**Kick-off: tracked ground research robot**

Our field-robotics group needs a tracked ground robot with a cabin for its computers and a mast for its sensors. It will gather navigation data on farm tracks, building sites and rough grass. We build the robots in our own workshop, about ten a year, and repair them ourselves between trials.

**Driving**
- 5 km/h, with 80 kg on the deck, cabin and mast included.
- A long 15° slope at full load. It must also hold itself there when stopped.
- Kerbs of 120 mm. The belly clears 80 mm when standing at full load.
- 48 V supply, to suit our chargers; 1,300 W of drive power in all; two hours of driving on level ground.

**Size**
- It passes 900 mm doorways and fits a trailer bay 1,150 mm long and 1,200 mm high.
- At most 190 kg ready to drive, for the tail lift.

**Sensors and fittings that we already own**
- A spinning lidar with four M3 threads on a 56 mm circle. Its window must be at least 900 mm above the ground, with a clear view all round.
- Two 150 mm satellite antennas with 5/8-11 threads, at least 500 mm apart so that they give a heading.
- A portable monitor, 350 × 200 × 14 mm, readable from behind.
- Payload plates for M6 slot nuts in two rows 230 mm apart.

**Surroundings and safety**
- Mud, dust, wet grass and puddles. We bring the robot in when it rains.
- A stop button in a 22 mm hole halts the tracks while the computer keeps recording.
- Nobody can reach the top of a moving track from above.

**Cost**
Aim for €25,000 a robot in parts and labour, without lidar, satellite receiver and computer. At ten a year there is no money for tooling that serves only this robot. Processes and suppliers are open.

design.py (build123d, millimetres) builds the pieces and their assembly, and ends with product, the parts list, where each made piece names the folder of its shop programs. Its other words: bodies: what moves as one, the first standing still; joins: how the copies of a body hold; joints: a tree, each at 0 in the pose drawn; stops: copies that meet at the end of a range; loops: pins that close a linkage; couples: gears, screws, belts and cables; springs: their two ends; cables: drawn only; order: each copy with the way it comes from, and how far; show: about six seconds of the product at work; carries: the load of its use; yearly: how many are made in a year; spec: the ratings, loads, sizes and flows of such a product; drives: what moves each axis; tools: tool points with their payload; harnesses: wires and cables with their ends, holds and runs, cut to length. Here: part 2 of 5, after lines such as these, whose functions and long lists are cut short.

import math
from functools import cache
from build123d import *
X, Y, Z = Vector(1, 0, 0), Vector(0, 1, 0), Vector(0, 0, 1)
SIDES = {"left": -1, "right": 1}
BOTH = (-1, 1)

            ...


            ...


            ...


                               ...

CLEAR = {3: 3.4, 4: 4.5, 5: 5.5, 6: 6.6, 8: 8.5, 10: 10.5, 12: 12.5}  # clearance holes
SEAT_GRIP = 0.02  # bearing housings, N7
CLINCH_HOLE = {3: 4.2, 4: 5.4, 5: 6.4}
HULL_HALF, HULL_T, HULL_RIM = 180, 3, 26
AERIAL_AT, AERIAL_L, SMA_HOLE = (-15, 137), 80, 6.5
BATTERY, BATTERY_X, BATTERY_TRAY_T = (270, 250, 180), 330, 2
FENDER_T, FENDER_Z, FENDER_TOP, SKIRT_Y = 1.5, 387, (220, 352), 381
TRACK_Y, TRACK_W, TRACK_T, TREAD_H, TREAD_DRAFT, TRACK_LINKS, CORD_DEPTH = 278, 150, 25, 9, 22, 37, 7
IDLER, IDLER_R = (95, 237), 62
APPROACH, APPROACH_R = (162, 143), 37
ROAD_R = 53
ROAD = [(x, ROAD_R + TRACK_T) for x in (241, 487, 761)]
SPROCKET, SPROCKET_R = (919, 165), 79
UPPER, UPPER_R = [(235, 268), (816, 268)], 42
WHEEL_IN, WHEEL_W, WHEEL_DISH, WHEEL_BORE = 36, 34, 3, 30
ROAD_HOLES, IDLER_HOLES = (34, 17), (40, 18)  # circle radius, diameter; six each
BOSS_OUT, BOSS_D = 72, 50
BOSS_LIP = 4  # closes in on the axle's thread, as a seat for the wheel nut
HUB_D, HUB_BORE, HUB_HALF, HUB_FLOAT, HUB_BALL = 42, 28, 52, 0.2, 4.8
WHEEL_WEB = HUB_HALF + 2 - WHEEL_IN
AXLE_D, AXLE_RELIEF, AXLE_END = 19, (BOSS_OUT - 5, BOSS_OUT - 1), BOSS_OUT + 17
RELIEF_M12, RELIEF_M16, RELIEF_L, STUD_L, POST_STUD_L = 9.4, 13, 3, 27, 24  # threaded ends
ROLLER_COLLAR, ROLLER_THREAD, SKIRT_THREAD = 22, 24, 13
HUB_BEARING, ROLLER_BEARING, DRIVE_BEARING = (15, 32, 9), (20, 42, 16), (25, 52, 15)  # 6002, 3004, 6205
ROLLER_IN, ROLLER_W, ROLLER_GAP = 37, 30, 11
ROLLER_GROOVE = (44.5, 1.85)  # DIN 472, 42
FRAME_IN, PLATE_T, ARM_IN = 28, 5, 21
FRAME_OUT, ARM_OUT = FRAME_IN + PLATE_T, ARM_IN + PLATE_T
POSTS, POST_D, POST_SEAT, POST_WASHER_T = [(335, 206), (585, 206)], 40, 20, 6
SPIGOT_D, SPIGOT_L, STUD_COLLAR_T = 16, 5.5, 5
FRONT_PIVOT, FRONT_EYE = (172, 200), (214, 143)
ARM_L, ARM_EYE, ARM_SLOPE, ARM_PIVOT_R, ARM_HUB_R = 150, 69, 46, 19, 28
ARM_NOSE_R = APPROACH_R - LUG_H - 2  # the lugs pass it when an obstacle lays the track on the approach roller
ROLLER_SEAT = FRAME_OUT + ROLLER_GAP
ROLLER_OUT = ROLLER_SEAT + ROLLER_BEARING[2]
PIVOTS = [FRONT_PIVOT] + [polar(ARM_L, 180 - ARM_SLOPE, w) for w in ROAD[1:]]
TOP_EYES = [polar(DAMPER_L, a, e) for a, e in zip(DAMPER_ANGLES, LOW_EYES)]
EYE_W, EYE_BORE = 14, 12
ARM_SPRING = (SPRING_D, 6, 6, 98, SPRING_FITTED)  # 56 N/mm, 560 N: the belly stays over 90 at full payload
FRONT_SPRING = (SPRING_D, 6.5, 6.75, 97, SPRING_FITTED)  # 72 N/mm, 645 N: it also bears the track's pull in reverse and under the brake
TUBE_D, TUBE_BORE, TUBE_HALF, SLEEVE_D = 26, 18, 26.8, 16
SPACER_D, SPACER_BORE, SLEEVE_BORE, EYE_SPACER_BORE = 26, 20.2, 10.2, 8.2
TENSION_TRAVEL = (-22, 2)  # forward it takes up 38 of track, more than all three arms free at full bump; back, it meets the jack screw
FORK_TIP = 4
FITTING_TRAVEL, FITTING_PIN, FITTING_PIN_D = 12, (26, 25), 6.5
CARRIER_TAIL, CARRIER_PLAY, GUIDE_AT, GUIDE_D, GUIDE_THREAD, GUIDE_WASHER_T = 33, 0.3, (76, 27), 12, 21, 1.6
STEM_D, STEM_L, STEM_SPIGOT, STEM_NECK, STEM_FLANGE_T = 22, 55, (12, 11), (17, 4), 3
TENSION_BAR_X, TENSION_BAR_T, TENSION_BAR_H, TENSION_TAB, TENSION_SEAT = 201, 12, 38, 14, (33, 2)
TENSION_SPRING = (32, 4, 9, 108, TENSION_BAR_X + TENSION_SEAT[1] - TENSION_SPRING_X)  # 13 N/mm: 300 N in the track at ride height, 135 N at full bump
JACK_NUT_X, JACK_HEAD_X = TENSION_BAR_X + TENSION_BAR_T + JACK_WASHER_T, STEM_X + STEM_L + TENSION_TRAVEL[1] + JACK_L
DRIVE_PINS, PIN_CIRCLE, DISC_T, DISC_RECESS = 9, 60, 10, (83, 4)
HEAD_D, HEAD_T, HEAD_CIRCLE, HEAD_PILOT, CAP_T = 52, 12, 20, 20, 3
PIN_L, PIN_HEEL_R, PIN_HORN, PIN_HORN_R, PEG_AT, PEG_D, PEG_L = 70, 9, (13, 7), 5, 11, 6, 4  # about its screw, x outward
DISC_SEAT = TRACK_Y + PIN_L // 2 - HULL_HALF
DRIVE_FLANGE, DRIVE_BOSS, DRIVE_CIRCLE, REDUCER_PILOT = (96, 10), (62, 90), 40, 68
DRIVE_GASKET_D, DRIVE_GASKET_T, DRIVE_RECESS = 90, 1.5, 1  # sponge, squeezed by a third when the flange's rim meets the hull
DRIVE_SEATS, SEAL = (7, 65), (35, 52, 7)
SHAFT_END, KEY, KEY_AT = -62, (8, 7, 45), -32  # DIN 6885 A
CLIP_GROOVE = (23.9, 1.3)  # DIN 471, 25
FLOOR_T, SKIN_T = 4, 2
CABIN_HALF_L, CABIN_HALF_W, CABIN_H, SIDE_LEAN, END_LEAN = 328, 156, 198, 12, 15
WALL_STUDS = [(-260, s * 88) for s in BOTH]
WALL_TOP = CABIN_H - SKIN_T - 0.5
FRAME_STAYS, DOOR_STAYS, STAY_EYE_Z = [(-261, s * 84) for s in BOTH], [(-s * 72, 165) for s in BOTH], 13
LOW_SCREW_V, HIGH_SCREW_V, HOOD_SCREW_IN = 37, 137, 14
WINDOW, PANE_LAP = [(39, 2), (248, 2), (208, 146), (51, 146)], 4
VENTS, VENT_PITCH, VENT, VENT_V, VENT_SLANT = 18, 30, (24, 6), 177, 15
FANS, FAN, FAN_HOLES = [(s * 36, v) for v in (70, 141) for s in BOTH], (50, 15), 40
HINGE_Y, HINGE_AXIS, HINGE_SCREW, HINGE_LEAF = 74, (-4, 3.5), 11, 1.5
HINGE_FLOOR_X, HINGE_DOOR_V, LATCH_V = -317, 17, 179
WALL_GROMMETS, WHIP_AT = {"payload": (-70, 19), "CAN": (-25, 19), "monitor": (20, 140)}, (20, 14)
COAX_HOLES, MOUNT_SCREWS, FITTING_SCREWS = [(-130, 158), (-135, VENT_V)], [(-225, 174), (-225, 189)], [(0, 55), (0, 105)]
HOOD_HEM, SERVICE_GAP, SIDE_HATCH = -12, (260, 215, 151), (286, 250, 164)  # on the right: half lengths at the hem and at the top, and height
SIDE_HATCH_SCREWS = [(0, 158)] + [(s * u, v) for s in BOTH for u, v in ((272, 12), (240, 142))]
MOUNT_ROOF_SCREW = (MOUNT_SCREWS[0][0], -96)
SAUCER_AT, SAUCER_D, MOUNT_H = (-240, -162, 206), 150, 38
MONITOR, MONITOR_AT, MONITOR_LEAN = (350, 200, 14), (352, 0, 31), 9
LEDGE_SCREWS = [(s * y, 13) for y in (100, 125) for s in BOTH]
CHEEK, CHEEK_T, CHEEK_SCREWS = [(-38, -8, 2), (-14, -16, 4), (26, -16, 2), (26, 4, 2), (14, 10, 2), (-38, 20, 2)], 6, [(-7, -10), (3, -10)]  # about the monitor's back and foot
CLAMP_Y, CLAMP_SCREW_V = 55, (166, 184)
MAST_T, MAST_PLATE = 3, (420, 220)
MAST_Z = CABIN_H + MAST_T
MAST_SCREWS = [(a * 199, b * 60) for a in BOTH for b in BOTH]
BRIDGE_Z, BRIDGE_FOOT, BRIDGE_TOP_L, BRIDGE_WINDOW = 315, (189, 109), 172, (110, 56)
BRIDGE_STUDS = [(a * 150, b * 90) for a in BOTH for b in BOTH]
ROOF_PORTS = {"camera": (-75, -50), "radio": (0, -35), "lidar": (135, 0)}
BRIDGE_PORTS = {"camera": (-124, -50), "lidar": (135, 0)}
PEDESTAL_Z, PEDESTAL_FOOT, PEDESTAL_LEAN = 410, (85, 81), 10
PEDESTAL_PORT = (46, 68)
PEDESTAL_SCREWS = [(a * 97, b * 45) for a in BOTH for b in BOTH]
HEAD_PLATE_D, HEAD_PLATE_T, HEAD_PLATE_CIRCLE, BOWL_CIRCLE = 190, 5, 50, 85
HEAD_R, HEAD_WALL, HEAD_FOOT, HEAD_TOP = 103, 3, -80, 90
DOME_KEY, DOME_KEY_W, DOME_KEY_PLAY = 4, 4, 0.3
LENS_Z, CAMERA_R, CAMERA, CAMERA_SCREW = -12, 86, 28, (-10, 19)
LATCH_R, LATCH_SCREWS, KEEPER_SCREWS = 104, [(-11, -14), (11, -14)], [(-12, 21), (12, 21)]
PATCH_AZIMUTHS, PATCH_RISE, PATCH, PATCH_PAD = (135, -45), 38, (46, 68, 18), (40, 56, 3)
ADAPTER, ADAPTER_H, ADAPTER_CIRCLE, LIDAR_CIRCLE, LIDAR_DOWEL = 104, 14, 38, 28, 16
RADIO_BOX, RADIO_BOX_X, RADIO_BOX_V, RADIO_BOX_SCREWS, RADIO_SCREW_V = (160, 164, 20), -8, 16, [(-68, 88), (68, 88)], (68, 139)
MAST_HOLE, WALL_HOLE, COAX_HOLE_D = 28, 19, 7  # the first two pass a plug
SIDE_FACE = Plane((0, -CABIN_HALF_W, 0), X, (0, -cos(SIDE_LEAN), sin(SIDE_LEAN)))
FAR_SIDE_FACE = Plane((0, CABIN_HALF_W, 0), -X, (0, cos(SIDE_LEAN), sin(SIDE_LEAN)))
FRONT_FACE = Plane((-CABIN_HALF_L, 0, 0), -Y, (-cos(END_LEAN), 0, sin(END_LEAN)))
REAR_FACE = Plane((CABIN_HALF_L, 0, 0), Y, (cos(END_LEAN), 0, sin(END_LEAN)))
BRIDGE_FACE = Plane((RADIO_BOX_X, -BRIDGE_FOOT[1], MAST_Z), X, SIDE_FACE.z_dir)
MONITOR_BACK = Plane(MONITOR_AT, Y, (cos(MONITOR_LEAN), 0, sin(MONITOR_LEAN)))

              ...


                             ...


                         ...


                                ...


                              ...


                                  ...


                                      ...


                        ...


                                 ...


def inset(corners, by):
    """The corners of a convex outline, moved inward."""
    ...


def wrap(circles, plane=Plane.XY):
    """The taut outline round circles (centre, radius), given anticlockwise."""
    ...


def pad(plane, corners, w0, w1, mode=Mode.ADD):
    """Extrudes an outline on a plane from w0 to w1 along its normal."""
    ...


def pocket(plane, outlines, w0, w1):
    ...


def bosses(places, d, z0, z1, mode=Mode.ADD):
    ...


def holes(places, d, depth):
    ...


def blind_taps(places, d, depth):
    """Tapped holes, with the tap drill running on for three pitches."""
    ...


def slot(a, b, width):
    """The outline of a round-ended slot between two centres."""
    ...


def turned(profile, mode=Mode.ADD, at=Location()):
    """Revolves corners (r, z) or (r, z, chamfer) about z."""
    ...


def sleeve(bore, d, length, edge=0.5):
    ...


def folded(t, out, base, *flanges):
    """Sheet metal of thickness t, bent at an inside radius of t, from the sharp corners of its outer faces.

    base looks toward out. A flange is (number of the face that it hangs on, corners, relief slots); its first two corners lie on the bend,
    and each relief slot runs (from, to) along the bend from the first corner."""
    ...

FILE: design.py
def wheel(r, pierced):
    """z = 0 is the inner face; the hub's end runs in the recess behind, as a labyrinth."""
    web, dish = WHEEL_WEB, WHEEL_W - WHEEL_DISH
    with BuildPart() as part:
        turned([(HUB_D / 2 + 1.5, 0, 1), (r, 0, 2), (r, WHEEL_W, 2), (r - 6, WHEEL_W), (r - 6 - WHEEL_DISH, dish), (WHEEL_BORE / 2, dish, 1), (WHEEL_BORE / 2, web), (HUB_D / 2 + 1.5, web)])
        with PolarLocations(pierced[0], 6, 30):
            Hole(pierced[1] / 2)
    return part.part


def make_road_wheel(): return wheel(ROAD_R, ROAD_HOLES)
def make_idler_wheel(): return wheel(IDLER_R, IDLER_HOLES)


def make_wheel_boss():
    """Knurled and pressed into the wheel, so it holds in warm or damp nylon; it takes the nut's load to the bearing's inner ring."""
    flange, end, bore, seat_r = WHEEL_IN + WHEEL_W - WHEEL_DISH - HUB_HALF, BOSS_OUT - HUB_HALF, HUB_BEARING[0] / 2, WHEEL_BORE / 2 + 0.045
    with BuildPart() as part:
        turned([(bore, 0, 0.5), (10, 0), (10, 2), (seat_r, 2, 1), (seat_r, flange), (BOSS_D / 2, flange), (BOSS_D / 2, end, 2.5),
                (CLEAR[12] / 2, end), (CLEAR[12] / 2, end - BOSS_LIP), (bore, end - BOSS_LIP)])
    return part.part


def make_axle():
    r, shoulder = HUB_BEARING[0] / 2, HUB_HALF - HUB_BEARING[2]
    half = [(AXLE_D / 2, shoulder, 0.3), (r + 0.003, shoulder), (r + 0.003, HUB_HALF - 0.5), (r - 0.025, HUB_HALF), (r - 0.025, AXLE_RELIEF[0], 0.7),
            *[(RELIEF_M12 / 2, z) for z in AXLE_RELIEF], (6, AXLE_RELIEF[1]), (6, AXLE_END, 1.2), (0, AXLE_END)]
    with BuildPart() as part:
        turned([(c[0], -c[1], *c[2:]) for c in half[::-1]] + half)
    return part.part


def hub():
    seat_r, floor = (HUB_BEARING[1] - SEAT_GRIP) / 2, HUB_HALF - HUB_BEARING[2] - HUB_FLOAT / 2  # the axle nuts cannot load the balls
    half = [(HUB_D / 2, HUB_HALF, 1), (seat_r, HUB_HALF, 0.5), (seat_r, floor), (HUB_BORE / 2, floor)]
    with BuildPart() as part:
        turned([(c[0], -c[1], *c[2:]) for c in half[::-1]] + half)
    return part.part


def make_arm_hub(): return hub()
def make_idler_hub(): return hub()


def roller(r, inner, width, dish):
    """z = 0 is the inner face; the bearing is pressed in between a lip and a circlip."""
    seat_r, lip, clip, (groove, wide) = ROLLER_BEARING[1] / 2 - 0.04, ROLLER_SEAT - inner, ROLLER_OUT - inner, ROLLER_GROOVE
    with BuildPart() as part:
        turned([(18, 0, 0.5), (r, 0, 2), (r, width, 2), (r - 6, width), (r - 6 - dish, width - dish), (seat_r, width - dish, 1),
                (seat_r, clip + wide), (groove / 2, clip + wide), (groove / 2, clip), (seat_r, clip), (seat_r, lip), (18, lip)])
    return part.part


def make_upper_roller(): return roller(UPPER_R, ROLLER_IN, ROLLER_W, 1)
def make_approach_roller(): return roller(APPROACH_R, WHEEL_IN, WHEEL_W, WHEEL_DISH)


APPROACH_STUD = ROLLER_OUT - 1


def make_approach_axle():
    half = [(ROLLER_BEARING[0] / 2 - 0.01, APPROACH_STUD, 1), (RELIEF_M12 / 2, APPROACH_STUD), (RELIEF_M12 / 2, APPROACH_STUD + RELIEF_L), (6, APPROACH_STUD + RELIEF_L), (6, AXLE_END, 1.2), (0, AXLE_END)]
    with BuildPart() as part:
        turned([(c[0], -c[1], *c[2:]) for c in half[::-1]] + half)
    return part.part


def make_approach_cap():
    """Clamps the bearing's inner ring and shields it from sand."""
    flange, end = WHEEL_IN + WHEEL_W - WHEEL_DISH + 1 - ROLLER_OUT, BOSS_OUT - ROLLER_OUT
    with BuildPart() as part:
        turned([(CLEAR[12] / 2, 0), (SPACER_D / 2, 0, 0.5), (SPACER_D / 2, flange), (BOSS_D / 2, flange), (BOSS_D / 2, end, 2.5), (CLEAR[12] / 2, end)])
    return part.part


# ======== Track frame and suspension

def make_frame_plate():
    """Sketched in the vehicle's (x, z); behind the skirt"""
    (ix, iz), jaw, top = IDLER, HUB_D / 2 + 0.2, UPPER[0][1] + 18
    (front, _), (rear, _), back = *UPPER, top - 16  # the back dips under the sag of the track's top run
    tip, throat = ix + TENSION_TRAVEL[0] - FORK_TIP, ix + FITTING_TRAVEL + HUB_D / 2
    edge = [(tip, iz + jaw + 1), (tip, iz + 25, 2), (tip + 16, iz + 35, 3), (215, top, 100), (front + 10, top, 18), (front + 45, back, 30), (rear - 45, back, 30), (rear - 10, top, 18),
            (rear + 18, top, 18), (rear + 18, 250, 18), (790, 222, 20)]
    for (px, pz), (qx, qz) in zip(PIVOTS[:0:-1], POSTS[::-1]):
        edge += [(px + 52, 222, 20), (px + 10, pz - 19, 19), (px - 8, pz - 19, 19), (qx - 18, qz - 18, 20), (qx - 34, 222, 15)]
    edge += [(JACK_HEAD_X + 15, 222, 3), (JACK_HEAD_X + 9, 233, 2), (JACK_NUT_X, 233, 2), (JACK_NUT_X, 222, 1)]  # lets a spanner swing on the jack screw and its nut
    edge += [(FRONT_PIVOT[0] + 28, 222, 15), (FRONT_PIVOT[0] + 16, FRONT_PIVOT[1] - 21, 19), (tip + 16, iz - 35, 3), (tip, iz - 25, 2), (tip, iz - jaw - 1), (tip + 2, iz - jaw),
             (throat, iz - jaw, HUB_D / 2), (throat, iz + jaw, HUB_D / 2), (tip + 2, iz + jaw)]
    face = level(PLATE_T)
    with BuildPart() as part:
        pad(Plane.XY, edge, 0, PLATE_T)
        holes(seats(face, POSTS + UPPER), POST_SEAT + 0.3, PLATE_T)
        holes(seats(face, PIVOTS), CLEAR[10], PLATE_T)
        holes(seats(face, TOP_EYES), CLEAR[8], PLATE_T)
        holes(seats(face, [(ix + FITTING_TRAVEL + FITTING_PIN[0], iz + FITTING_PIN[1])]), FITTING_PIN_D, PLATE_T)
        pocket(Plane.XY, [slot(*((ix + GUIDE_AT[0] + x, iz + GUIDE_AT[1]) for x in (TENSION_TRAVEL[0] + 0.25, FITTING_TRAVEL)), GUIDE_D + 0.5),
                          box_corners(TENSION_BAR_X - 0.4, TENSION_BAR_X + TENSION_BAR_T, iz - TENSION_TAB / 2 - 0.2, iz + TENSION_TAB / 2 + 0.2),
                          *[slot((a, 246), (b, 246), 16) for a, b in ((335, 450), (545, 720))]], 0, PLATE_T)
    return part.part


HULL_GAP = TRACK_Y - HULL_HALF
STUD_THREAD, SPIGOT_R = -SPIGOT_L - RELIEF_L, SPIGOT_D / 2 - 0.04
HULL_STUD = [(0, -STUD_L), (6, -STUD_L, 1.2), (6, STUD_THREAD), (RELIEF_M12 / 2, STUD_THREAD), (RELIEF_M12 / 2, -SPIGOT_L), (SPIGOT_R, -SPIGOT_L, 0.5), (SPIGOT_R, 0), (POST_D / 2, 0, 0.5)]
POST_END, SHAFT_TIP = HULL_GAP + FRAME_OUT - 1, SKIRT_Y - FENDER_T - HULL_HALF
ROLLER_NUT = HULL_GAP + ROLLER_OUT + ROLLER_GAP


def make_frame_post():
    r = POST_SEAT / 2 - 0.03
    with BuildPart() as part:
        turned(HULL_STUD + [(POST_D / 2, HULL_GAP - FRAME_OUT, 0.5), (r, HULL_GAP - FRAME_OUT), (r, POST_END, 1), (RELIEF_M12 / 2, POST_END),
                            (RELIEF_M12 / 2, POST_END + RELIEF_L), (6, POST_END + RELIEF_L), (6, POST_END + POST_STUD_L, 1.2), (0, POST_END + POST_STUD_L)])
    return part.part


def make_roller_shaft():
    """Carries two upper rollers, both frame plates and the skirt."""
    r, shoulder, thread = POST_SEAT / 2 - 0.005, HULL_GAP - ROLLER_OUT, ROLLER_NUT - 1
    with BuildPart() as part:
        turned(HULL_STUD + [(POST_D / 2, ROLLER_COLLAR, 1), (SPACER_D / 2, ROLLER_COLLAR), (SPACER_D / 2, shoulder), (r, shoulder), (r, thread - RELIEF_L, 1), (RELIEF_M16 / 2, thread - RELIEF_L),
                            (RELIEF_M16 / 2, thread), (8, thread), (8, thread + ROLLER_THREAD, 1.2), (6, thread + ROLLER_THREAD), (6, SHAFT_TIP, 0.5), (0, SHAFT_TIP)])
        blind_taps([Pos(0, 0, SHAFT_TIP)], 6, SKIRT_THREAD)
    return part.part


def make_stud_collar(): return sleeve(CLEAR[12], SPACER_D, STUD_COLLAR_T)
def make_frame_spacer(): return sleeve(SPACER_BORE, SPACER_D, 2 * FRAME_IN)
def make_roller_spacer(): return sleeve(SPACER_BORE, SPACER_D, ROLLER_GAP)
def make_approach_spacer(): return sleeve(SPACER_BORE, SPACER_D, 2 * ARM_IN)
def make_approach_collar(): return sleeve(SPACER_BORE, SPACER_D, ROLLER_SEAT - ARM_OUT)
def make_pivot_sleeve(): return sleeve(SLEEVE_BORE, SLEEVE_D - 0.06, 2 * FRAME_IN)


def eye_reducer(half):
    """One of the two top hats that centre a damper's eye between plates"""
    r, neck = EYE_BORE / 2 - 0.03, EYE_W / 2 + 0.1
    with BuildPart() as part:
        turned([(EYE_SPACER_BORE / 2, 0), (r, 0, 0.3), (r, neck), (8, neck), (8, half, 0.5), (EYE_SPACER_BORE / 2, half)])
    return part.part


def make_lower_eye_spacer(): return eye_reducer(ARM_IN)
def make_upper_eye_spacer(): return eye_reducer(FRAME_IN)


def arm_plate(hub, eye, roller=None):
    """About the pivot."""
    face, nose = level(PLATE_T), [(roller, ARM_NOSE_R)] if roller else []
    with BuildPart() as part:
        extrude(Face(Wire(wrap([((0, 0), ARM_PIVOT_R), *nose, (hub, ARM_HUB_R)]))), PLATE_T, dir=Z)
        holes(seats(face, [(0, 0)]), TUBE_D + 0.2, PLATE_T)
        holes(seats(face, [hub]), HUB_D + 0.2, PLATE_T)
        holes(seats(face, [eye]), CLEAR[8], PLATE_T)
        if roller:
            holes(seats(face, [roller]), ROLLER_BEARING[0] + 0.3, PLATE_T)
    return part.part


def make_front_arm_plate(): return arm_plate(*((x - FRONT_PIVOT[0], z - FRONT_PIVOT[1]) for x, z in (ROAD[0], FRONT_EYE, APPROACH)))
def make_arm_plate(): return arm_plate((ARM_L, 0), (ARM_EYE, 0))


def make_pivot_tube():
    with BuildPart() as part:
        turned([(TUBE_BORE / 2, -TUBE_HALF, 0.5), (TUBE_D / 2, -TUBE_HALF, 0.5), (TUBE_D / 2, TUBE_HALF, 0.5), (TUBE_BORE / 2, TUBE_HALF, 0.5)])
    return part.part


def coil(outside, wire, coils, free, fitted):
    return plain_ring(outside - 2 * wire, outside, fitted)


def make_spring(): return coil(*ARM_SPRING)
def make_front_spring(): return coil(*FRONT_SPRING)
def make_tension_spring(): return coil(*TENSION_SPRING)


CARRIER_BORE, CARRIER_HALF = HUB_D - 0.09, FRAME_IN - CARRIER_PLAY  # the carrier is warmed to take hub and stem
GUIDE_HOLES = [seat((GUIDE_AT[0], -GUIDE_AT[1], a * CARRIER_HALF), Z * a) for a in BOTH]


def make_idler_carrier():
    """It slides between the frame plates, on its hub and on two guide bushes; y points down"""
    nose, end, over, under = 29, GUIDE_AT[0] + 9, GUIDE_AT[1] + 8, GUIDE_AT[1] - 8
    with BuildPart() as part:
        pad(Plane.XY, [(-nose, -nose, nose), (8, -nose, 20), (CARRIER_TAIL, -over, 20), (end, -over, 6), (end, -under, 6),
                       (CARRIER_TAIL, -under, 10.5), (CARRIER_TAIL, nose, 12), (-nose, nose, nose)], -CARRIER_HALF, CARRIER_HALF)
        holes([Pos(0, 0, FRAME_IN)], CARRIER_BORE, 2 * FRAME_IN)
        holes(GUIDE_HOLES[:1], 6.8, 2 * FRAME_IN)
        holes(GUIDE_HOLES, 8, GUIDE_THREAD)
        holes([Pos(FITTING_PIN[0], -FITTING_PIN[1], FRAME_IN)], FITTING_PIN_D, 2 * FRAME_IN)
        chamfer(part.edges().filter_by(GeomType.CIRCLE).filter_by(lambda e: abs(e.radius - CARRIER_BORE / 2) < 1e-3), 0.5)
        holes([seat((CARRIER_TAIL, 0, 0), X)], STEM_SPIGOT[0], CARRIER_TAIL)
    return part.part


def make_spring_stem():
    """Pressed into the carrier: it seats and guides the tension spring, and its end meets the jack screw"""
    (d, depth), (neck, rise), flange = STEM_SPIGOT, STEM_NECK, TENSION_SPRING[0] / 2
    r, face = d / 2 + 0.015, rise + STEM_FLANGE_T
    with BuildPart() as part:
        turned([(0, -depth), (r, -depth, 0.7), (r, 0), (neck / 2, 0), (neck / 2, rise), (flange, rise, 0.5), (flange, face), (STEM_D / 2, face), (STEM_D / 2, STEM_L, 2), (0, STEM_L)])
    return part.part


def make_guide_bush(): return sleeve(EYE_SPACER_BORE, GUIDE_D, PLATE_T + 2 * CARRIER_PLAY, 0.3)


def make_tension_bar():
    """It carries the jack screw's thread and the tension spring's rear seat"""
    high = TENSION_BAR_H / 2
    half = [(FRAME_IN - 0.1, -high), (FRAME_IN - 0.1, -TENSION_TAB / 2), (FRAME_OUT, -TENSION_TAB / 2, 1), (FRAME_OUT, TENSION_TAB / 2, 1), (FRAME_IN - 0.1, TENSION_TAB / 2), (FRAME_IN - 0.1, high)]
    with BuildPart() as part:
        pad(Plane.XY, half + [(-c[0], -c[1], *c[2:]) for c in half], -TENSION_BAR_T, 0)
        holes([Pos()], 10, TENSION_BAR_T)
        holes([Pos()], *TENSION_SEAT)
    return part.part


# ======== Track drive

def make_drive_housing():
    (flange_d, flange_t), (boss_d, length), r = DRIVE_FLANGE, DRIVE_BOSS, (DRIVE_BEARING[1] - SEAT_GRIP) / 2
    inner, outer = DRIVE_SEATS[0] + DRIVE_BEARING[2], DRIVE_SEATS[1]
    with BuildPart() as part:
        turned([(REDUCER_PILOT / 2, DRIVE_RECESS, 0.3), (DRIVE_GASKET_D / 2, DRIVE_RECESS), (DRIVE_GASKET_D / 2, 0), (flange_d / 2, 0, 0.5),
                (flange_d / 2, flange_t, 0.5), (boss_d / 2, flange_t, 1), (boss_d / 2, length, 1), (r, length, 1),
                (r, outer), (r - 4, outer), (r - 4, inner), (r, inner), (r, 4, 0.7), (REDUCER_PILOT / 2, 4)])
        holes(seats(level(flange_t), ring(DRIVE_CIRCLE, 4, 45)), CLEAR[6], flange_t)
    return part.part


def make_drive_gasket():
    """It hugs the reducer's pilot and the shanks of the four screws"""
    with BuildPart() as part:
        with BuildSketch(level(DRIVE_RECESS / 2)):
            Circle(DRIVE_GASKET_D / 2 - 0.2)
            Circle(REDUCER_PILOT / 2, mode=Mode.SUBTRACT)
            with Locations(*ring(DRIVE_CIRCLE, 4, 45)):
                Circle(5.5 / 2, mode=Mode.SUBTRACT)
        extrude(amount=DRIVE_GASKET_T / 2, both=True)
    return part.part


KEY_FACE = Plane((DRIVE_BEARING[0] / 2, 0, KEY_AT), Z, X)
KEY_SHAPE, KEY_DEPTH = centred(KEY[2], KEY[0], KEY[0] / 2), 4


SHAFT_SHOULDER = DRIVE_SEATS[1] + DRIVE_BEARING[2]
RUN_OUTS = [(DRIVE_BEARING[0] - 0.6, SHAFT_SHOULDER - 2, SHAFT_SHOULDER), (SEAL[0] - 2, DRIVE_BOSS[1] + 4, DISC_SEAT - HEAD_T)]  # for the grinding wheel: diameter, from, to


def drive_shaft(stock=0):
    """stock: left on the bearing seats and the seal's land for grinding"""
    r, clip, head = DRIVE_BEARING[0] / 2, DRIVE_SEATS[0], DISC_SEAT - HEAD_T
    root, flank, seat_r, land = CLIP_GROOVE[0] / 2, clip - CLIP_GROOVE[1], r + 0.004 + stock, SEAL[0] / 2 + stock
    first, second = ([(over, z0), (d / 2, z0), (d / 2, z1)] for over, (d, z0, z1) in zip((seat_r, land), RUN_OUTS))
    with BuildPart() as part:
        turned([(0, SHAFT_END), (r - 0.02, SHAFT_END, 1), (r - 0.02, flank), (root, flank), (root, clip), (seat_r, clip), *first,
                (land, SHAFT_SHOULDER, 1.2 + stock), *second, (HEAD_D / 2, head, 0.5), (HEAD_D / 2, DISC_SEAT, 0.5),
                (HEAD_PILOT / 2 - 0.02, DISC_SEAT), (HEAD_PILOT / 2 - 0.02, DISC_SEAT + 5, 0.7), (0, DISC_SEAT + 5)])
        holes(seats(level(DISC_SEAT), ring(HEAD_CIRCLE, 6, 30)), 6, HEAD_T)
        pocket(KEY_FACE, [KEY_SHAPE], -KEY_DEPTH, 1)
    return part.part


def make_drive_shaft(): return drive_shaft()


PIN_SPOTS, PEG_SPOTS = (ring(r, DRIVE_PINS, 90) for r in (PIN_CIRCLE, PIN_CIRCLE + PEG_AT))
PIN_HEAD = 22.4  # ISO 10642 M10


def make_outer_sprocket_disc():
    recess, web = DISC_RECESS[0] / 2, DISC_T - DISC_RECESS[1]
    with BuildPart() as part:
        turned([(HEAD_PILOT / 2, 0, 0.5), (SPROCKET_R, 0, 1), (SPROCKET_R, DISC_T, 1), (recess, DISC_T, 0.5), (recess, web), (HEAD_PILOT / 2, web)])
        holes(seats(level(web), ring(HEAD_CIRCLE, 6, 30)), CLEAR[6], web)
        with Locations(*seats(level(DISC_T), PIN_SPOTS)):
            CounterSinkHole(CLEAR[10] / 2, PIN_HEAD / 2, counter_sink_angle=90)
    return part.part


def make_inner_sprocket_disc():
    with BuildPart() as part:
        with BuildSketch():
            Circle(SPROCKET_R)
            Circle(PIN_CIRCLE - 16, mode=Mode.SUBTRACT)
        extrude(amount=DISC_T)
        holes(seats(level(DISC_T), PIN_SPOTS), 10, DISC_T)
        holes(seats(level(DISC_T), PEG_SPOTS), PEG_D, DISC_T)
    return part.part


PIN_SECTION = [((0, 0), PIN_HEEL_R), *[((PIN_HORN[0], s * PIN_HORN[1]), PIN_HORN_R) for s in BOTH]]


def make_drive_pin():
    """A tooth that reaches out to the band and bears on the lugs 5 from their roots, where they are 17 thick. Its screw clamps it, and a peg in the inner disc clocks it"""
    with BuildPart() as part:
        extrude(Face(Wire(wrap(PIN_SECTION))), PIN_L, dir=Z)
        bosses([Pos(PEG_AT, 0)], PEG_D - 0.2, -PEG_L, 0)
        holes([Pos(0, 0, PIN_L)], CLEAR[10], PIN_L)
    return part.part


def make_sprocket_cap():
    with BuildPart() as part:
        bosses([Pos()], HEAD_D + 2, 0, CAP_T)
        holes(seats(level(CAP_T), ring(HEAD_CIRCLE, 6, 30)), CLEAR[6], CAP_T)
    return part.part


# ======== Cabin

def half_length(z): return CABIN_HALF_L - z * tan(END_LEAN)
def half_width(z, w=0): return CABIN_HALF_W - z * tan(SIDE_LEAN) + w / cos(SIDE_LEAN)
def end_u(v, inward): return half_length(v * cos(SIDE_LEAN)) - inward
def hood_seats(end, v): return [face.location * Pos(s * end_u(v, HOOD_SCREW_IN), v) for face, s in ((SIDE_FACE, end), (FAR_SIDE_FACE, -end))]


def window_cuts(coax=None):
    """Both windows of a side and the slits round them, which stop short of a coax grommet."""
    cuts = []
    for s in BOTH:
        lines = [((248, 38), (221, 137)), ((32, 36), (41, 139))]
        lines += [((69, 155), (-coax[0] - 10, 155)), ((-coax[0] + 10, 155), (202, 155))] if coax and s < 0 else [((69, 155), (202, 155))]
        cuts += [[(s * u, v, 3) for u, v in WINDOW]] + [slot((s * a[0], a[1]), (s * b[0], b[1]), 3) for a, b in lines]
    return cuts


def trapezium(foot, head, height, low, r): return [(-foot, low, r), (foot, low, r), (head, height, 3), (-head, height, 3)]


def make_hood():
    """Roof and both leaning sides; the right one is cut away behind the side hatch."""
    def edge(s, z): return [(a * half_length(z), s * half_width(z), z) for a in BOTH]
    vent_spots = [((k - (VENTS - 1) / 2) * VENT_PITCH, VENT_V) for k in range(VENTS) if k != 1]  # the antenna mount covers the second
    reach = (VENT[0] - VENT[1]) / 2
    slits = [slot(*((s * end_u(v, 6.5), v) for v in (28, 146)), 3) for s in BOTH]
    with BuildPart() as part:
        folded(SKIN_T, Z, edge(-1, CABIN_H) + edge(1, CABIN_H)[::-1], *[(0, edge(s, CABIN_H) + [(*c, 3) for c in edge(s, HOOD_HEM)[::-1]]) for s in BOTH])
        for face, coax, openings in zip((SIDE_FACE, FAR_SIDE_FACE), COAX_HOLES, (window_cuts(COAX_HOLES[0]), [trapezium(*SERVICE_GAP, HOOD_HEM - 2, 0)])):
            vents = [slot(polar(reach, 90 + VENT_SLANT, c), polar(-reach, 90 + VENT_SLANT, c), VENT[1]) for c in vent_spots if c != coax]
            pocket(face, vents + slits + openings, -SKIN_T, 0)
            holes(seats(face, [coax]), COAX_HOLE_D, SKIN_T)
            holes(seats(face, MOUNT_SCREWS), 3.9, SKIN_T)
        holes([Pos(a * MOUNT_ROOF_SCREW[0], a * MOUNT_ROOF_SCREW[1], CABIN_H) for a in BOTH], 3.9, SKIN_T)
        holes(seats(FAR_SIDE_FACE, SIDE_HATCH_SCREWS), CLINCH_HOLE[4], SKIN_T)
        holes([p for end in BOTH for v in (LOW_SCREW_V, HIGH_SCREW_V) for p in hood_seats(end, v)], CLEAR[4], SKIN_T)
        holes(seats(level(CABIN_H), MAST_SCREWS), CLINCH_HOLE[5], SKIN_T)
        holes(seats(level(CABIN_H), ROOF_PORTS.values()), MAST_HOLE + 10, SKIN_T)
    return part.part


def make_side_hatch():
    """It carries the right-hand panes and their pull; behind it lie all sockets of the cabin and the floor's screws"""
    face = level(SKIN_T)
    with BuildPart() as part:
        pad(Plane.XY, trapezium(*SIDE_HATCH, HOOD_HEM, 3), 0, SKIN_T)
        pocket(face, window_cuts(), -SKIN_T, 0)
        holes(seats(face, FITTING_SCREWS), 3.9, SKIN_T)
        holes(seats(face, SIDE_HATCH_SCREWS), CLEAR[4], SKIN_T)
    return part.part


def make_pane():
    with BuildPart() as part:
        pad(Plane.XY, [(u, v, 4) for u, v in inset(WINDOW, -PANE_LAP)], -SKIN_T / 2, SKIN_T / 2)
    return part.part


def end_wall():
    """The folded wall at the front, with a foot on the floor and flanges under the roof and both sides of the hood."""
    top, flange, foot, lintel = WALL_TOP, 25, 120, 100

    def corner(s, z, inward=0): return (inward - half_length(z), s * half_width(z, -SKIN_T), z)
    folded(SKIN_T, -X, [corner(-1, 0), corner(1, 0), (*corner(1, top), 4), (*corner(-1, top), 4)],
           (0, [(-CABIN_HALF_L, -foot, 0), (-CABIN_HALF_L, foot, 0), (WALL_STUDS[0][0] + 10, foot, 0, 4), (WALL_STUDS[0][0] + 10, -foot, 0, 4)]),
           (0, [(inward - half_length(top), y, top, 3 * bool(inward)) for inward, y in ((0, -lintel), (0, lintel), (flange, lintel), (flange, -lintel))]),
           *[(0, [corner(s, 18), corner(s, 152), (*corner(s, 152 - flange * tan(END_LEAN), flange), 3), (*corner(s, 18, flange), 3)]) for s in BOTH])
    pocket(FRONT_FACE, [box_corners(s * (foot + 1), s * CABIN_HALF_W, -1, 1) for s in BOTH], -SKIN_T, 0)  # the corners clear the floor
    for v, d in ((LOW_SCREW_V, CLEAR[4] + 0.3), (HIGH_SCREW_V, CLINCH_HOLE[4])):
        holes([p * Pos(0, 0, -SKIN_T) for p in hood_seats(-1, v)], d, SKIN_T)
    holes(seats(level(SKIN_T), WALL_STUDS), CLEAR[4], SKIN_T)


def make_door_frame():
    with BuildPart() as part:
        end_wall()
        pocket(FRONT_FACE, [[(-96, 10, 8), (96, 10, 8), (92, LATCH_V + 12, 6), (-92, LATCH_V + 12, 6)]], -SKIN_T, 0)
        holes(seats(level(WALL_TOP), FRAME_STAYS), 4, SKIN_T)
    return part.part


def make_rear_wall():
    """Drawn at the front like the door frame, and turned round when it is placed."""
    with BuildPart() as part:
        end_wall()
        holes(seats(FRONT_FACE, WALL_GROMMETS.values()), WALL_HOLE, SKIN_T)
        holes(seats(FRONT_FACE, [WHIP_AT]), SMA_HOLE, SKIN_T)
        holes(seats(FRONT_FACE, LEDGE_SCREWS), CLINCH_HOLE[4], SKIN_T)
        holes(seats(FRONT_FACE, [(s * CLAMP_Y, v) for s in BOTH for v in CLAMP_SCREW_V]), 3.9, SKIN_T)
    return part.part


FAN_SCREWS = [(a * FAN_HOLES / 2, b * FAN_HOLES / 2) for a in BOTH for b in BOTH]
HINGE_SCREW_Y = [s * HINGE_Y + a * HINGE_SCREW for s in BOTH for a in BOTH]

def make_door():
    top = CABIN_H / cos(END_LEAN)
    with BuildPart() as part:
        pad(Plane.XY, [(-CABIN_HALF_W, 0, 2), (CABIN_HALF_W, 0, 2), (half_width(CABIN_H), top, 3), (-half_width(CABIN_H), top, 3)], 0, SKIN_T)
        with BuildSketch():  # fan guards: a disc on four spokes
            with Locations(*FANS):
                Circle(23.5)
                Circle(11, mode=Mode.SUBTRACT)
                Rectangle(50, 3, mode=Mode.SUBTRACT)
                Rectangle(3, 50, mode=Mode.SUBTRACT)
        extrude(amount=SKIN_T, mode=Mode.SUBTRACT)
        holes([Pos(u + a, v + b, SKIN_T) for u, v in FANS for a, b in FAN_SCREWS], CLEAR[4], SKIN_T)
        holes([Pos(u, HINGE_DOOR_V, SKIN_T) for u in HINGE_SCREW_Y], CLINCH_HOLE[3], SKIN_T)
        holes([Pos(0, LATCH_V, SKIN_T)], 12.2, SKIN_T)
        holes(seats(level(SKIN_T), DOOR_STAYS), 4, SKIN_T)  # flush studs, painted over
    return part.part


def make_side_fitting():
    """The black pull between the right-hand panes"""
    (_, low), (_, high) = FITTING_SCREWS
    with BuildPart() as part:
        pad(Plane.YZ, [(low - 8, 0), (low + 7, 0), (low + 7, 9, 3), (high - 7, 9, 3), (high - 7, 0), (high + 8, 0), (high + 6, 14, 5), (low - 6, 14, 5)], -10, 10)
        bosses(seats(Plane.XY, FITTING_SCREWS), 2.8, 0, 9, Mode.SUBTRACT)
    return part.part


def make_antenna_mount():
    u, root, (x, y, z) = MOUNT_SCREWS[0][0], point(SIDE_FACE, *MOUNT_SCREWS[0], 5).Y, SAUCER_AT
    low, toe = MOUNT_SCREWS[0][1] - 6, MOUNT_ROOF_SCREW[1] + 8
    flank = [point(SIDE_FACE, 0, v, w) for v, w in ((v_at(SIDE_FACE, CABIN_H), 0), (low, 0), (low, 12), (v_at(SIDE_FACE, CABIN_H + 10, 12), 12))]
    with BuildPart() as part:
        turned([(0, -MOUNT_H), (18, -MOUNT_H, 4), (18, 0, 1), (0, 0)], at=Pos(SAUCER_AT))
        pad(Plane.YZ, [(p.Y, p.Z, r) for p, r in zip(flank, (0, 0, 2, 8))] + [(toe, CABIN_H + 10, 2), (toe, CABIN_H)], u - 13, u + 13)  # it saddles the hood's corner
        bosses(seats(level(CABIN_H), [MOUNT_ROOF_SCREW]), 2.8, 0, 8.5, Mode.SUBTRACT)
        pad(Plane.XY, [(u - 10, root), (x - 10, y), (x + 10, y), (u + 10, root)], z - 34, z - 14)
        holes([Pos(SAUCER_AT)], 16.4, MOUNT_H)  # 5/8-11 UNC bolt
        bosses(seats(SIDE_FACE, MOUNT_SCREWS), 2.8, 0, 9, Mode.SUBTRACT)
    return part.part


LEDGE_HALF = MONITOR[0] / 2 + 0.3


def ledge_end(s, out=0): return Plane(point(MONITOR_BACK, s * (LEDGE_HALF + out), 0), MONITOR_BACK.z_dir, -Y)
def cheek_seats(s, out=0): return [seat(point(ledge_end(s, out), *spot), Y * s) for spot in CHEEK_SCREWS]


def make_monitor_cheek():
    """One at each end of the ledge stops the monitor sideways."""
    with BuildPart() as part:
        pad(Plane.XY, CHEEK, -CHEEK_T / 2, CHEEK_T / 2)
        holes(seats(level(CHEEK_T / 2), CHEEK_SCREWS), CLEAR[3], CHEEK_T)
    return part.part


def make_monitor_ledge():
    """A shelf with a lip, on two tabs, with an ear at each end for a cheek."""
    half, lip, tab = LEDGE_HALF, MONITOR[2] + SKIN_T + 0.3, (88, 137)
    wall = (REAR_FACE.origin - MONITOR_BACK.origin).dot(REAR_FACE.z_dir) / MONITOR_BACK.z_dir.dot(REAR_FACE.z_dir)
    root = v_at(REAR_FACE, point(MONITOR_BACK, 0, 0, wall).Z)
    shelf = [(s * u, w) for s in BOTH for u, w in ((half, lip), (half, -12), (tab[1], -12), (tab[1], wall), (tab[0], wall), (tab[0], -4))[::-s]]
    with BuildPart() as part:
        folded(SKIN_T, Z, [point(MONITOR_BACK, u, 0, w if w < lip else lip - SKIN_T) for u, w in shelf],
               (0, lifted(MONITOR_BACK, [(-half, 0), (half, 0), (half, 10, 3), (-half, 10, 3)], lip - SKIN_T)),
               *[(0, lifted(REAR_FACE, [(s * tab[0], root), (s * tab[1], root), (s * tab[1], root - 22, 3), (s * tab[0], root - 22, 3)])) for s in BOTH],
               *[(0, lifted(ledge_end(s), [(-12, 0), (8, 0), (8, -16, 2), (-12, -16, 2)])) for s in BOTH])
        holes([p for s in BOTH for p in cheek_seats(s)], CLINCH_HOLE[3], SKIN_T)
        holes(seats(REAR_FACE, LEDGE_SCREWS, SKIN_T), CLEAR[4], SKIN_T)
    return part.part


CLAMP_SCREW = seat(point(MONITOR_BACK, 0, MONITOR[1] + 9, MONITOR[2] / 2), MONITOR_BACK.y_dir)


def make_monitor_clamp():
    high, deep = MONITOR[1], MONITOR[2] + 0.3
    arm = [point(REAR_FACE, 0, CLAMP_SCREW_V[1] + 9), point(REAR_FACE, 0, CLAMP_SCREW_V[0] - 9), point(REAR_FACE, 0, CLAMP_SCREW_V[0] - 9, 12)]
    arm += [point(MONITOR_BACK, 0, v, w) for v, w in ((high - 25, 0), (high + 1, 0), (high + 1, deep), (high - 7, deep), (high - 7, deep + 4), (high + 9, deep + 4), (high + 9, -12))]
    with BuildPart() as part:
        pad(Plane.XZ, [(p.X, p.Z) for p in arm], -15, 15)
        bosses(seats(REAR_FACE, [(0, v) for v in CLAMP_SCREW_V]), 2.8, 0, 9, Mode.SUBTRACT)
        holes([CLAMP_SCREW], 5, 8)
    return part.part


# ======== Mast

def make_mast_plate():
    face = level(MAST_T)
    with BuildPart() as part:
        pad(Plane.XY, centred(*MAST_PLATE, 5), 0, MAST_T)
        holes(seats(face, MAST_SCREWS), CLEAR[5], MAST_T)
        holes(seats(face, BRIDGE_STUDS), 4, MAST_T)
        holes(seats(face, ROOF_PORTS.values()), MAST_HOLE, MAST_T)
    return part.part


def make_bridge():
    (foot_x, foot_y), (gap, lintel) = BRIDGE_FOOT, BRIDGE_WINDOW

    def at(s, x, z, r=0): return (x, s * (foot_y - (z - MAST_Z) * tan(SIDE_LEAN)), z, r)
    sides = [(0, [at(s, -BRIDGE_TOP_L, BRIDGE_Z), at(s, BRIDGE_TOP_L, BRIDGE_Z), at(s, foot_x, MAST_Z), at(s, gap + 4, MAST_Z), at(s, gap, MAST_Z + lintel, 3),
                  at(s, -gap, MAST_Z + lintel, 3), at(s, -gap - 4, MAST_Z), at(s, -foot_x, MAST_Z)]) for s in BOTH]
    feet = [(k, [at(s, a * (gap + 4), MAST_Z), at(s, a * foot_x, MAST_Z), (a * (foot_x - 4), s * (foot_y - 28), MAST_Z, 3), (a * (gap + 4), s * (foot_y - 28), MAST_Z, 3)])
            for k, s in enumerate(BOTH, 1) for a in BOTH]
    with BuildPart() as part:
        folded(MAST_T, Z, [at(s, a * BRIDGE_TOP_L, BRIDGE_Z) for s, a in ((-1, -1), (-1, 1), (1, 1), (1, -1))], *sides, *feet)
        holes(seats(level(MAST_Z + MAST_T), BRIDGE_STUDS), CLEAR[4] + 0.3, MAST_T)
        holes(seats(level(BRIDGE_Z), PEDESTAL_SCREWS), CLINCH_HOLE[4], MAST_T)
        holes(seats(level(BRIDGE_Z), BRIDGE_PORTS.values()), MAST_HOLE, MAST_T)
        holes(seats(BRIDGE_FACE, RADIO_BOX_SCREWS + [(-124, 65)]), 3.9, MAST_T)
    return part.part


def make_pedestal():
    """A slotted pyramid stump, folded down from its top; front and rear end in feet."""
    height, gap = PEDESTAL_Z - BRIDGE_Z, MAST_T + 0.3
    slant, taper = height / cos(PEDESTAL_LEAN), height * tan(PEDESTAL_LEAN)
    faces, flanges, feet = [], [], []
    for k in range(4):
        out, (reach, half) = Vector(*polar(1, 90 * k)), PEDESTAL_FOOT[::-1] if k % 2 else PEDESTAL_FOOT
        face = Plane(out * reach + Z * BRIDGE_Z, Z.cross(out), out * cos(PEDESTAL_LEAN) + Z * sin(PEDESTAL_LEAN))
        low, neck = 1 if k % 2 else MAST_T / cos(PEDESTAL_LEAN), half - taper - 7
        side = [(neck, slant), (neck, slant - 10), (half - taper + 10 * sin(PEDESTAL_LEAN) - gap, slant - 10), (half - low * sin(PEDESTAL_LEAN) - gap, low)]
        flanges.append((0, lifted(face, [(-neck, slant)] + side + [(-u, v) for u, v in side[:0:-1]])))
        faces.append(face)
        if k % 2 == 0:
            a, b = point(face, -55, low), point(face, 55, low)
            feet.append((k + 1, [a, b, (*(b + out * 20), 3), (*(a + out * 20), 3)]))
    with BuildPart() as part:
        folded(MAST_T, Z, lifted(level(PEDESTAL_Z), centred(*(2 * (h - taper) for h in PEDESTAL_FOOT))), *flanges, *feet)
        for k, face in enumerate(faces):
            rows = [(u, 16, slant - 14) for u in ((-52, -26, 0, 26, 52) if k % 2 else (-54, -36, -18, 0, 18, 36, 54))]
            if k == 2:  # the camera cable leaves at the front's upper left
                rows = [(u, low, high if u < 30 else 44) for u, low, high in rows]
                holes(seats(face, [PEDESTAL_PORT]), MAST_HOLE, MAST_T)
            pocket(face, [slot((u, low), (u, high), 5) for u, low, high in rows], -MAST_T, 0)
        holes(seats(level(PEDESTAL_Z), ring(HEAD_PLATE_CIRCLE, 4, 45)), CLINCH_HOLE[4], MAST_T)
        holes([Pos(0, 0, PEDESTAL_Z)], 60, MAST_T)
        holes(seats(level(PEDESTAL_Z), HUB_EARS), 6, MAST_T)  # clear the tips of the hub's screws
        holes(seats(level(BRIDGE_Z + MAST_T), PEDESTAL_SCREWS), CLEAR[4], MAST_T)
    return part.part


def make_head_plate():
    top = level(HEAD_PLATE_T)
    with BuildPart() as part:
        turned([(15, 0), (HEAD_PLATE_D / 2, 0), (HEAD_PLATE_D / 2, HEAD_PLATE_T), (15, HEAD_PLATE_T)])
        holes(seats(top, ring(HEAD_PLATE_CIRCLE, 4, 45)), CLEAR[4], HEAD_PLATE_T)
        holes(seats(top, ring(BOWL_CIRCLE, 4) + HUB_EARS), 4, HEAD_PLATE_T)
    return part.part


def head_face(azimuth, r, rise=0):
    """A plane that touches the head at this distance from its centre: x level, y upward."""
    out = Vector(*polar(1, azimuth))
    normal = out * cos(rise) + Z * sin(rise)
    return Plane(normal * r, Z.cross(out), normal)


LENS_FACES, LATCH_FACES = [head_face(90 * k, CAMERA_R) for k in range(4)], [head_face(45 + 90 * k, LATCH_R) for k in range(4)]
TONGUES = [Plane((0, 0, 0), polar(1, 22.5 + 45 * k), polar(1, 45 * k - 67.5)) for k in range(8)]
PATCH_FACES = [head_face(a, HEAD_R + 0.5, PATCH_RISE) for a in PATCH_AZIMUTHS]


@cache
def head_shell():
    """The hollow ball with its raised camera pads and flat latch pads."""
    with BuildPart(mode=Mode.PRIVATE) as pads:
        for face in LENS_FACES:
            pad(face, box_corners(-23, 23, -30, 30, 4), 0, 30)
        Sphere(HEAD_R + 3, rotation=(0, 0, 22), mode=Mode.INTERSECT)
    with BuildPart(mode=Mode.PRIVATE) as room:
        Sphere(HEAD_R - HEAD_WALL, rotation=(0, 0, 22))
        for face in LATCH_FACES:  # the wall is thicker behind the latches
            pocket(face, [box_corners(-18, 18, -22, 28)], -11, 0)
        split(bisect_by=level(HEAD_TOP - 5), keep=Keep.BOTTOM)
    with BuildPart() as part:
        Sphere(HEAD_R, rotation=(0, 0, 22))
        add(pads.part)
        for face in LATCH_FACES:
            pad(face, box_corners(-17, 17, -21, 27, 3), -12, 0)
        for face in PATCH_FACES:
            pad(face, centred(*PATCH_PAD[:2], 4), -12, 0)
        add(room.part, mode=Mode.SUBTRACT)
    return part.part


def make_head_bowl():
    shell, shelf, inside = head_shell(), LENS_Z - CAMERA / 2, HEAD_R - HEAD_WALL
    with BuildPart(mode=Mode.PRIVATE) as shelves:
        for face in LENS_FACES:
            pad(face, box_corners(-24, 24, shelf - 8, shelf), -18, 20)
        Sphere(HEAD_R - 1, rotation=(0, 0, 22), mode=Mode.INTERSECT)
    with BuildPart() as part:
        add(shell)
        pad(Plane.XY, centred(300, 300), HEAD_FOOT + 1, 0, Mode.INTERSECT)
        turned([(58, HEAD_FOOT), (HEAD_PLATE_D / 2, HEAD_FOOT), (HEAD_PLATE_D / 2, HEAD_FOOT + 5, 1), (76, HEAD_FOOT + 5), (74, HEAD_FOOT + 10), (58, HEAD_FOOT + 3)])
        add(shelves.part)
        for k, plane in enumerate(TONGUES):  # they centre the dome
            half = 7 if k == DOME_KEY else 5
            pad(plane, [(inside - 3, -8), (inside + 1, -8), (inside + 1, 0), (inside - 0.4, 0), (inside - 0.5, 3), (inside - 1.4, 5), (inside - 3, 5)], -half, half)
        gap = (DOME_KEY_W + DOME_KEY_PLAY) / 2
        pocket(Plane((0, 0, 0), -TONGUES[DOME_KEY].z_dir, TONGUES[DOME_KEY].x_dir), [[(s * u, v) for s in BOTH for u, v in ((gap, 0), (gap, 4), (gap + 2, 6))[::s]]], inside - 4, inside)
        for face in LENS_FACES:
            bosses(seats(face, [(0, LENS_Z)]), 15, 0, 30, Mode.SUBTRACT)
            holes([seat(point(face, s * CAMERA_SCREW[1], shelf, CAMERA_SCREW[0]), Z) for s in BOTH], 2.3, 8)
        holes([p for face in LATCH_FACES for p in seats(face, LATCH_SCREWS)], 1.7, 7)
        holes(seats(level(HEAD_FOOT + 5), ring(BOWL_CIRCLE, 4)), CLEAR[4], 5)
    return part.part


def make_head_dome():
    shell, inside = head_shell(), HEAD_R - HEAD_WALL
    with BuildPart() as part:
        add(shell)
        pad(Plane.XY, centred(300, 300), 0, HEAD_TOP, Mode.INTERSECT)
        # This key fixes the lidar's heading: turned any other way, it stands on a tongue and the latches cannot shut
        pad(TONGUES[DOME_KEY], [(inside - 3, 0), (inside + 1, 0), (inside + 1, 12), (inside - 3, 8)], -DOME_KEY_W / 2, DOME_KEY_W / 2)
        holes([p for face in LATCH_FACES for p in seats(face, KEEPER_SCREWS)], 1.7, 7)
        holes([face.location for face in PATCH_FACES], 10, 8)
        holes(seats(level(HEAD_TOP), ring(ADAPTER_CIRCLE, 4)), CLEAR[4], 5)
    return part.part


def make_antenna_pad():
    with BuildPart() as part:
        pad(Plane.XY, centred(*PATCH_PAD[:2], 4), 0, PATCH_PAD[2])
        holes([Pos(0, 0, PATCH_PAD[2])], 10, PATCH_PAD[2])
    return part.part


ADAPTER_EDGE = [(a * u, b * v, 3) for a, b, flip in ((1, 1, 1), (-1, 1, -1), (-1, -1, 1), (1, -1, -1)) for u, v in ((ADAPTER / 2, ADAPTER / 2 - 9), (ADAPTER / 2 - 9, ADAPTER / 2))[::flip]]
ADAPTER_STEP, ADAPTER_BOSS, ADAPTER_COUNTERBORE = 10, 90, (6, 6)


def make_lidar_adapter():
    top = level(ADAPTER_H)
    with BuildPart() as part:
        pad(Plane.XY, ADAPTER_EDGE, 0, ADAPTER_STEP)
        bosses([Pos()], ADAPTER_BOSS, ADAPTER_STEP, ADAPTER_H)
        holes(seats(top, ring(ADAPTER_CIRCLE, 4)), 4, ADAPTER_H)
        holes(seats(top, ring(LIDAR_CIRCLE, 4, 45)), CLEAR[3], ADAPTER_H)
        bosses(seats(Plane.XY, ring(LIDAR_CIRCLE, 4, 45)), ADAPTER_COUNTERBORE[0], 0, ADAPTER_COUNTERBORE[1], Mode.SUBTRACT)
        holes(seats(top, ring(LIDAR_DOWEL, 2)), 3, ADAPTER_H)
    return part.part


def make_radio_box():
    """A flat case with a sun hood, on the bridge's left face; the radio slides in from below."""
    (w, h, d), low = RADIO_BOX, RADIO_BOX_V
    with BuildPart() as part:
        pad(Plane.XY, box_corners(-w / 2, w / 2, low, low + h, 2), 0, d)
        pad(Plane.YZ, [(low + h, 0), (low + h - 4, d + 26), (low + h - 20, d + 26), (low + h - 20, d + 23), (low + h - 7, d + 23), (low + h - 5, 0)], -w / 2, w / 2)
        pocket(Plane.XY, [box_corners(-55, 55, low, low + h - 10)], 2, d - 2)
        pocket(Plane.XY, [box_corners(s * 58, s * (w / 2 - 3), v0, v1, 3) for s in BOTH for v0, v1 in ((low + 3, 78), (98, low + h - 10))], 0, d - 2)
        pocket(Plane.XY, [box_corners(-50, 50, low - 10, low + 28, 6)], d - 2, d)
        pocket(Plane.XY, [box_corners(-14, 14, low - 10, low + 40, 4)], 0, 2)
        holes([Pos(0, v, d) for v in RADIO_SCREW_V], CLEAR[3], 2)
        bosses(seats(Plane.XY, RADIO_BOX_SCREWS), 2.8, 0, 12, Mode.SUBTRACT)
    return part.part


# ======== Electric units and what carries them

PLUGS = {"SB50": (35.5, 16, 15), "XT90": (21, 10, 10), "MR60": (19, 8, 8), "Micro-Fit 2x1": (6.9, 3.9, 6), "Micro-Fit 2x6": (18.9, 6.9, 6), "JST XH 4": (12.3, 5.7, 5), "JST XH 5": (14.8, 5.7, 5),
         "JST XH 2": (7.3, 5.7, 5), "JST XH 3": (9.8, 5.7, 5), "JST GH 4": (6.2, 4.2, 3), "RJ45": (13.5, 13, 13), "USB-A": (16, 8, 12), "USB-C": (12, 6.5, 6.5),
         "SMA": (8, 8, 4), "U.FL": (3, 3, 0.8), "M12 8": (15, 15, 9)}  # along the row, across it, depth
FUSES = {"left": 30, "right": 30, "chopper": 15, "controller": 3, "charge": 15, "payload": 7.5}  # amps of each way
WAY_PITCH, FUSE_ROW, MINUS_ROW = 12, 19, -20
WAYS = {name: WAY_PITCH * (k - 2) for k, name in enumerate(FUSES)}
# Each unit: its box, where it stands, and the sockets or terminals in its top face (kind, x, y)
UNITS = {
    "Battery": (BATTERY, [(BATTERY_X, 0)], {"out": ("SB50", 32, 80)}),
    "Main fuse": ((60, 26, 28), [(530, 112)], {"in": ("ferrule", -20, 0), "out": ("ferrule", 20, 0)}),
    "Fuse block": ((60, 92, 28), [(790, 90)], {"plus": ("ferrule", 0, -40), **{name: ("ferrule", MINUS_ROW / 2, v) for name, v in WAYS.items()}}),
    "Contactor": ((60, 80, 44), [(530, -10)], {"coil": ("JST XH 4", 22, -31), **{f"{side} {name}": (kind, u, s * v) for side, s in SIDES.items()
                                                                                 for name, kind, u, v in (("in", "ferrule", 22, 14), ("out", "ferrule", 0, 28), ("precharge", "ferrule", -22, 22))}}),
    "Precharge resistor": ((40, 16, 16), [(530, -96), (530, -70)], {"lead": ("lead", -14, 0)}),
    "Amplifier": ((130, 66, 36), [(658, s * 115) for s in BOTH], {"supply": ("XT90", -55, 0), "encoder": ("Micro-Fit 2x6", -28, 0), "phases": ("MR60", 28, 0), "CAN": ("JST XH 5", 56, 0)}),
    "Brake chopper": ((180, 76, 30), [(660, 0)], {"lead": ("lead", 20, 24)}),
    "Charge diode": ((30, 22, 14), [(876, -40)], {"anode": ("ferrule", -8, -5), "cathode": ("ferrule", -8, 5)}),
    "Receiver": ((40, 28, 14), [(870, -136)], {"bus": ("JST XH 3", -13, 4), "aerial": ("SMA", -2, -4)}),
    "Computer": ((140, 100, 58), [(135, 75)], {"supply": ("Micro-Fit 2x1", 42, -40), "CAN": ("JST XH 3", 60, -40), "display": ("USB-C", 60, -14), "aerial": ("SMA", 60, 12),
                                               "net": ("RJ45", -58, 8), "cameras": ("USB-C", -58, -38), "GNSS": ("USB-A", -58, 36)}),
    "Lidar interface": ((64, 40, 26), [(135, -3)], {"lidar": ("M12 8", 0, 0), "net": ("RJ45", -22, 9), "supply": ("Micro-Fit 2x1", 24, -8), "pulse": ("JST XH 2", -22, -12)}),
    "Network switch": ((64, 80, 26), [(-5, 15)], {"radio": ("RJ45", 5, -28), "lidar": ("RJ45", 20, -6), "computer": ("RJ45", 5, 28), "supply": ("Micro-Fit 2x1", 24, -32)}),
    "GNSS receiver": ((90, 70, 26), [(-135, 50)], {"left": ("SMA", -20, -22), "right": ("SMA", 0, 24), "USB": ("USB-C", 34, 20), "supply": ("Micro-Fit 2x1", 15, -26), "pulse": ("JST XH 2", 36, -14)}),
    "Converter 24 V": ((64, 64, 30), [(20, -90)], {"lead": ("lead", 20, 18)}),
    "Converter 12 V": ((56, 44, 22), [(-75, -90)], {"lead": ("lead", 16, 12)}),
}
HULL_UNITS = ("Main fuse", "Fuse block", "Contactor", "Precharge resistor", "Amplifier", "Charge diode", "Receiver")
CABIN_UNITS = ("Computer", "Lidar interface", "Network switch", "GNSS receiver", "Converter 24 V", "Converter 12 V")
EAR, EAR_T = 11, 3
HUB_BOX, HUB_EARS = (44, 44, 12), ring(38, 2)
HUB_PORTS = {**{f"camera {k}": ("JST GH 4", *polar(14, 90 * k)) for k in range(4)}, **{f"patch {k}": ("U.FL", *polar(16, a)) for k, a in enumerate(PATCH_AZIMUTHS)}}


def ear_spots(name):
    l, w, _ = UNITS[name][0]
    return [(a * (l + EAR + 1) / 2, v) for a in BOTH for v in ((8 - w / 2, w / 2 - 8) if l > 100 else (0,))]
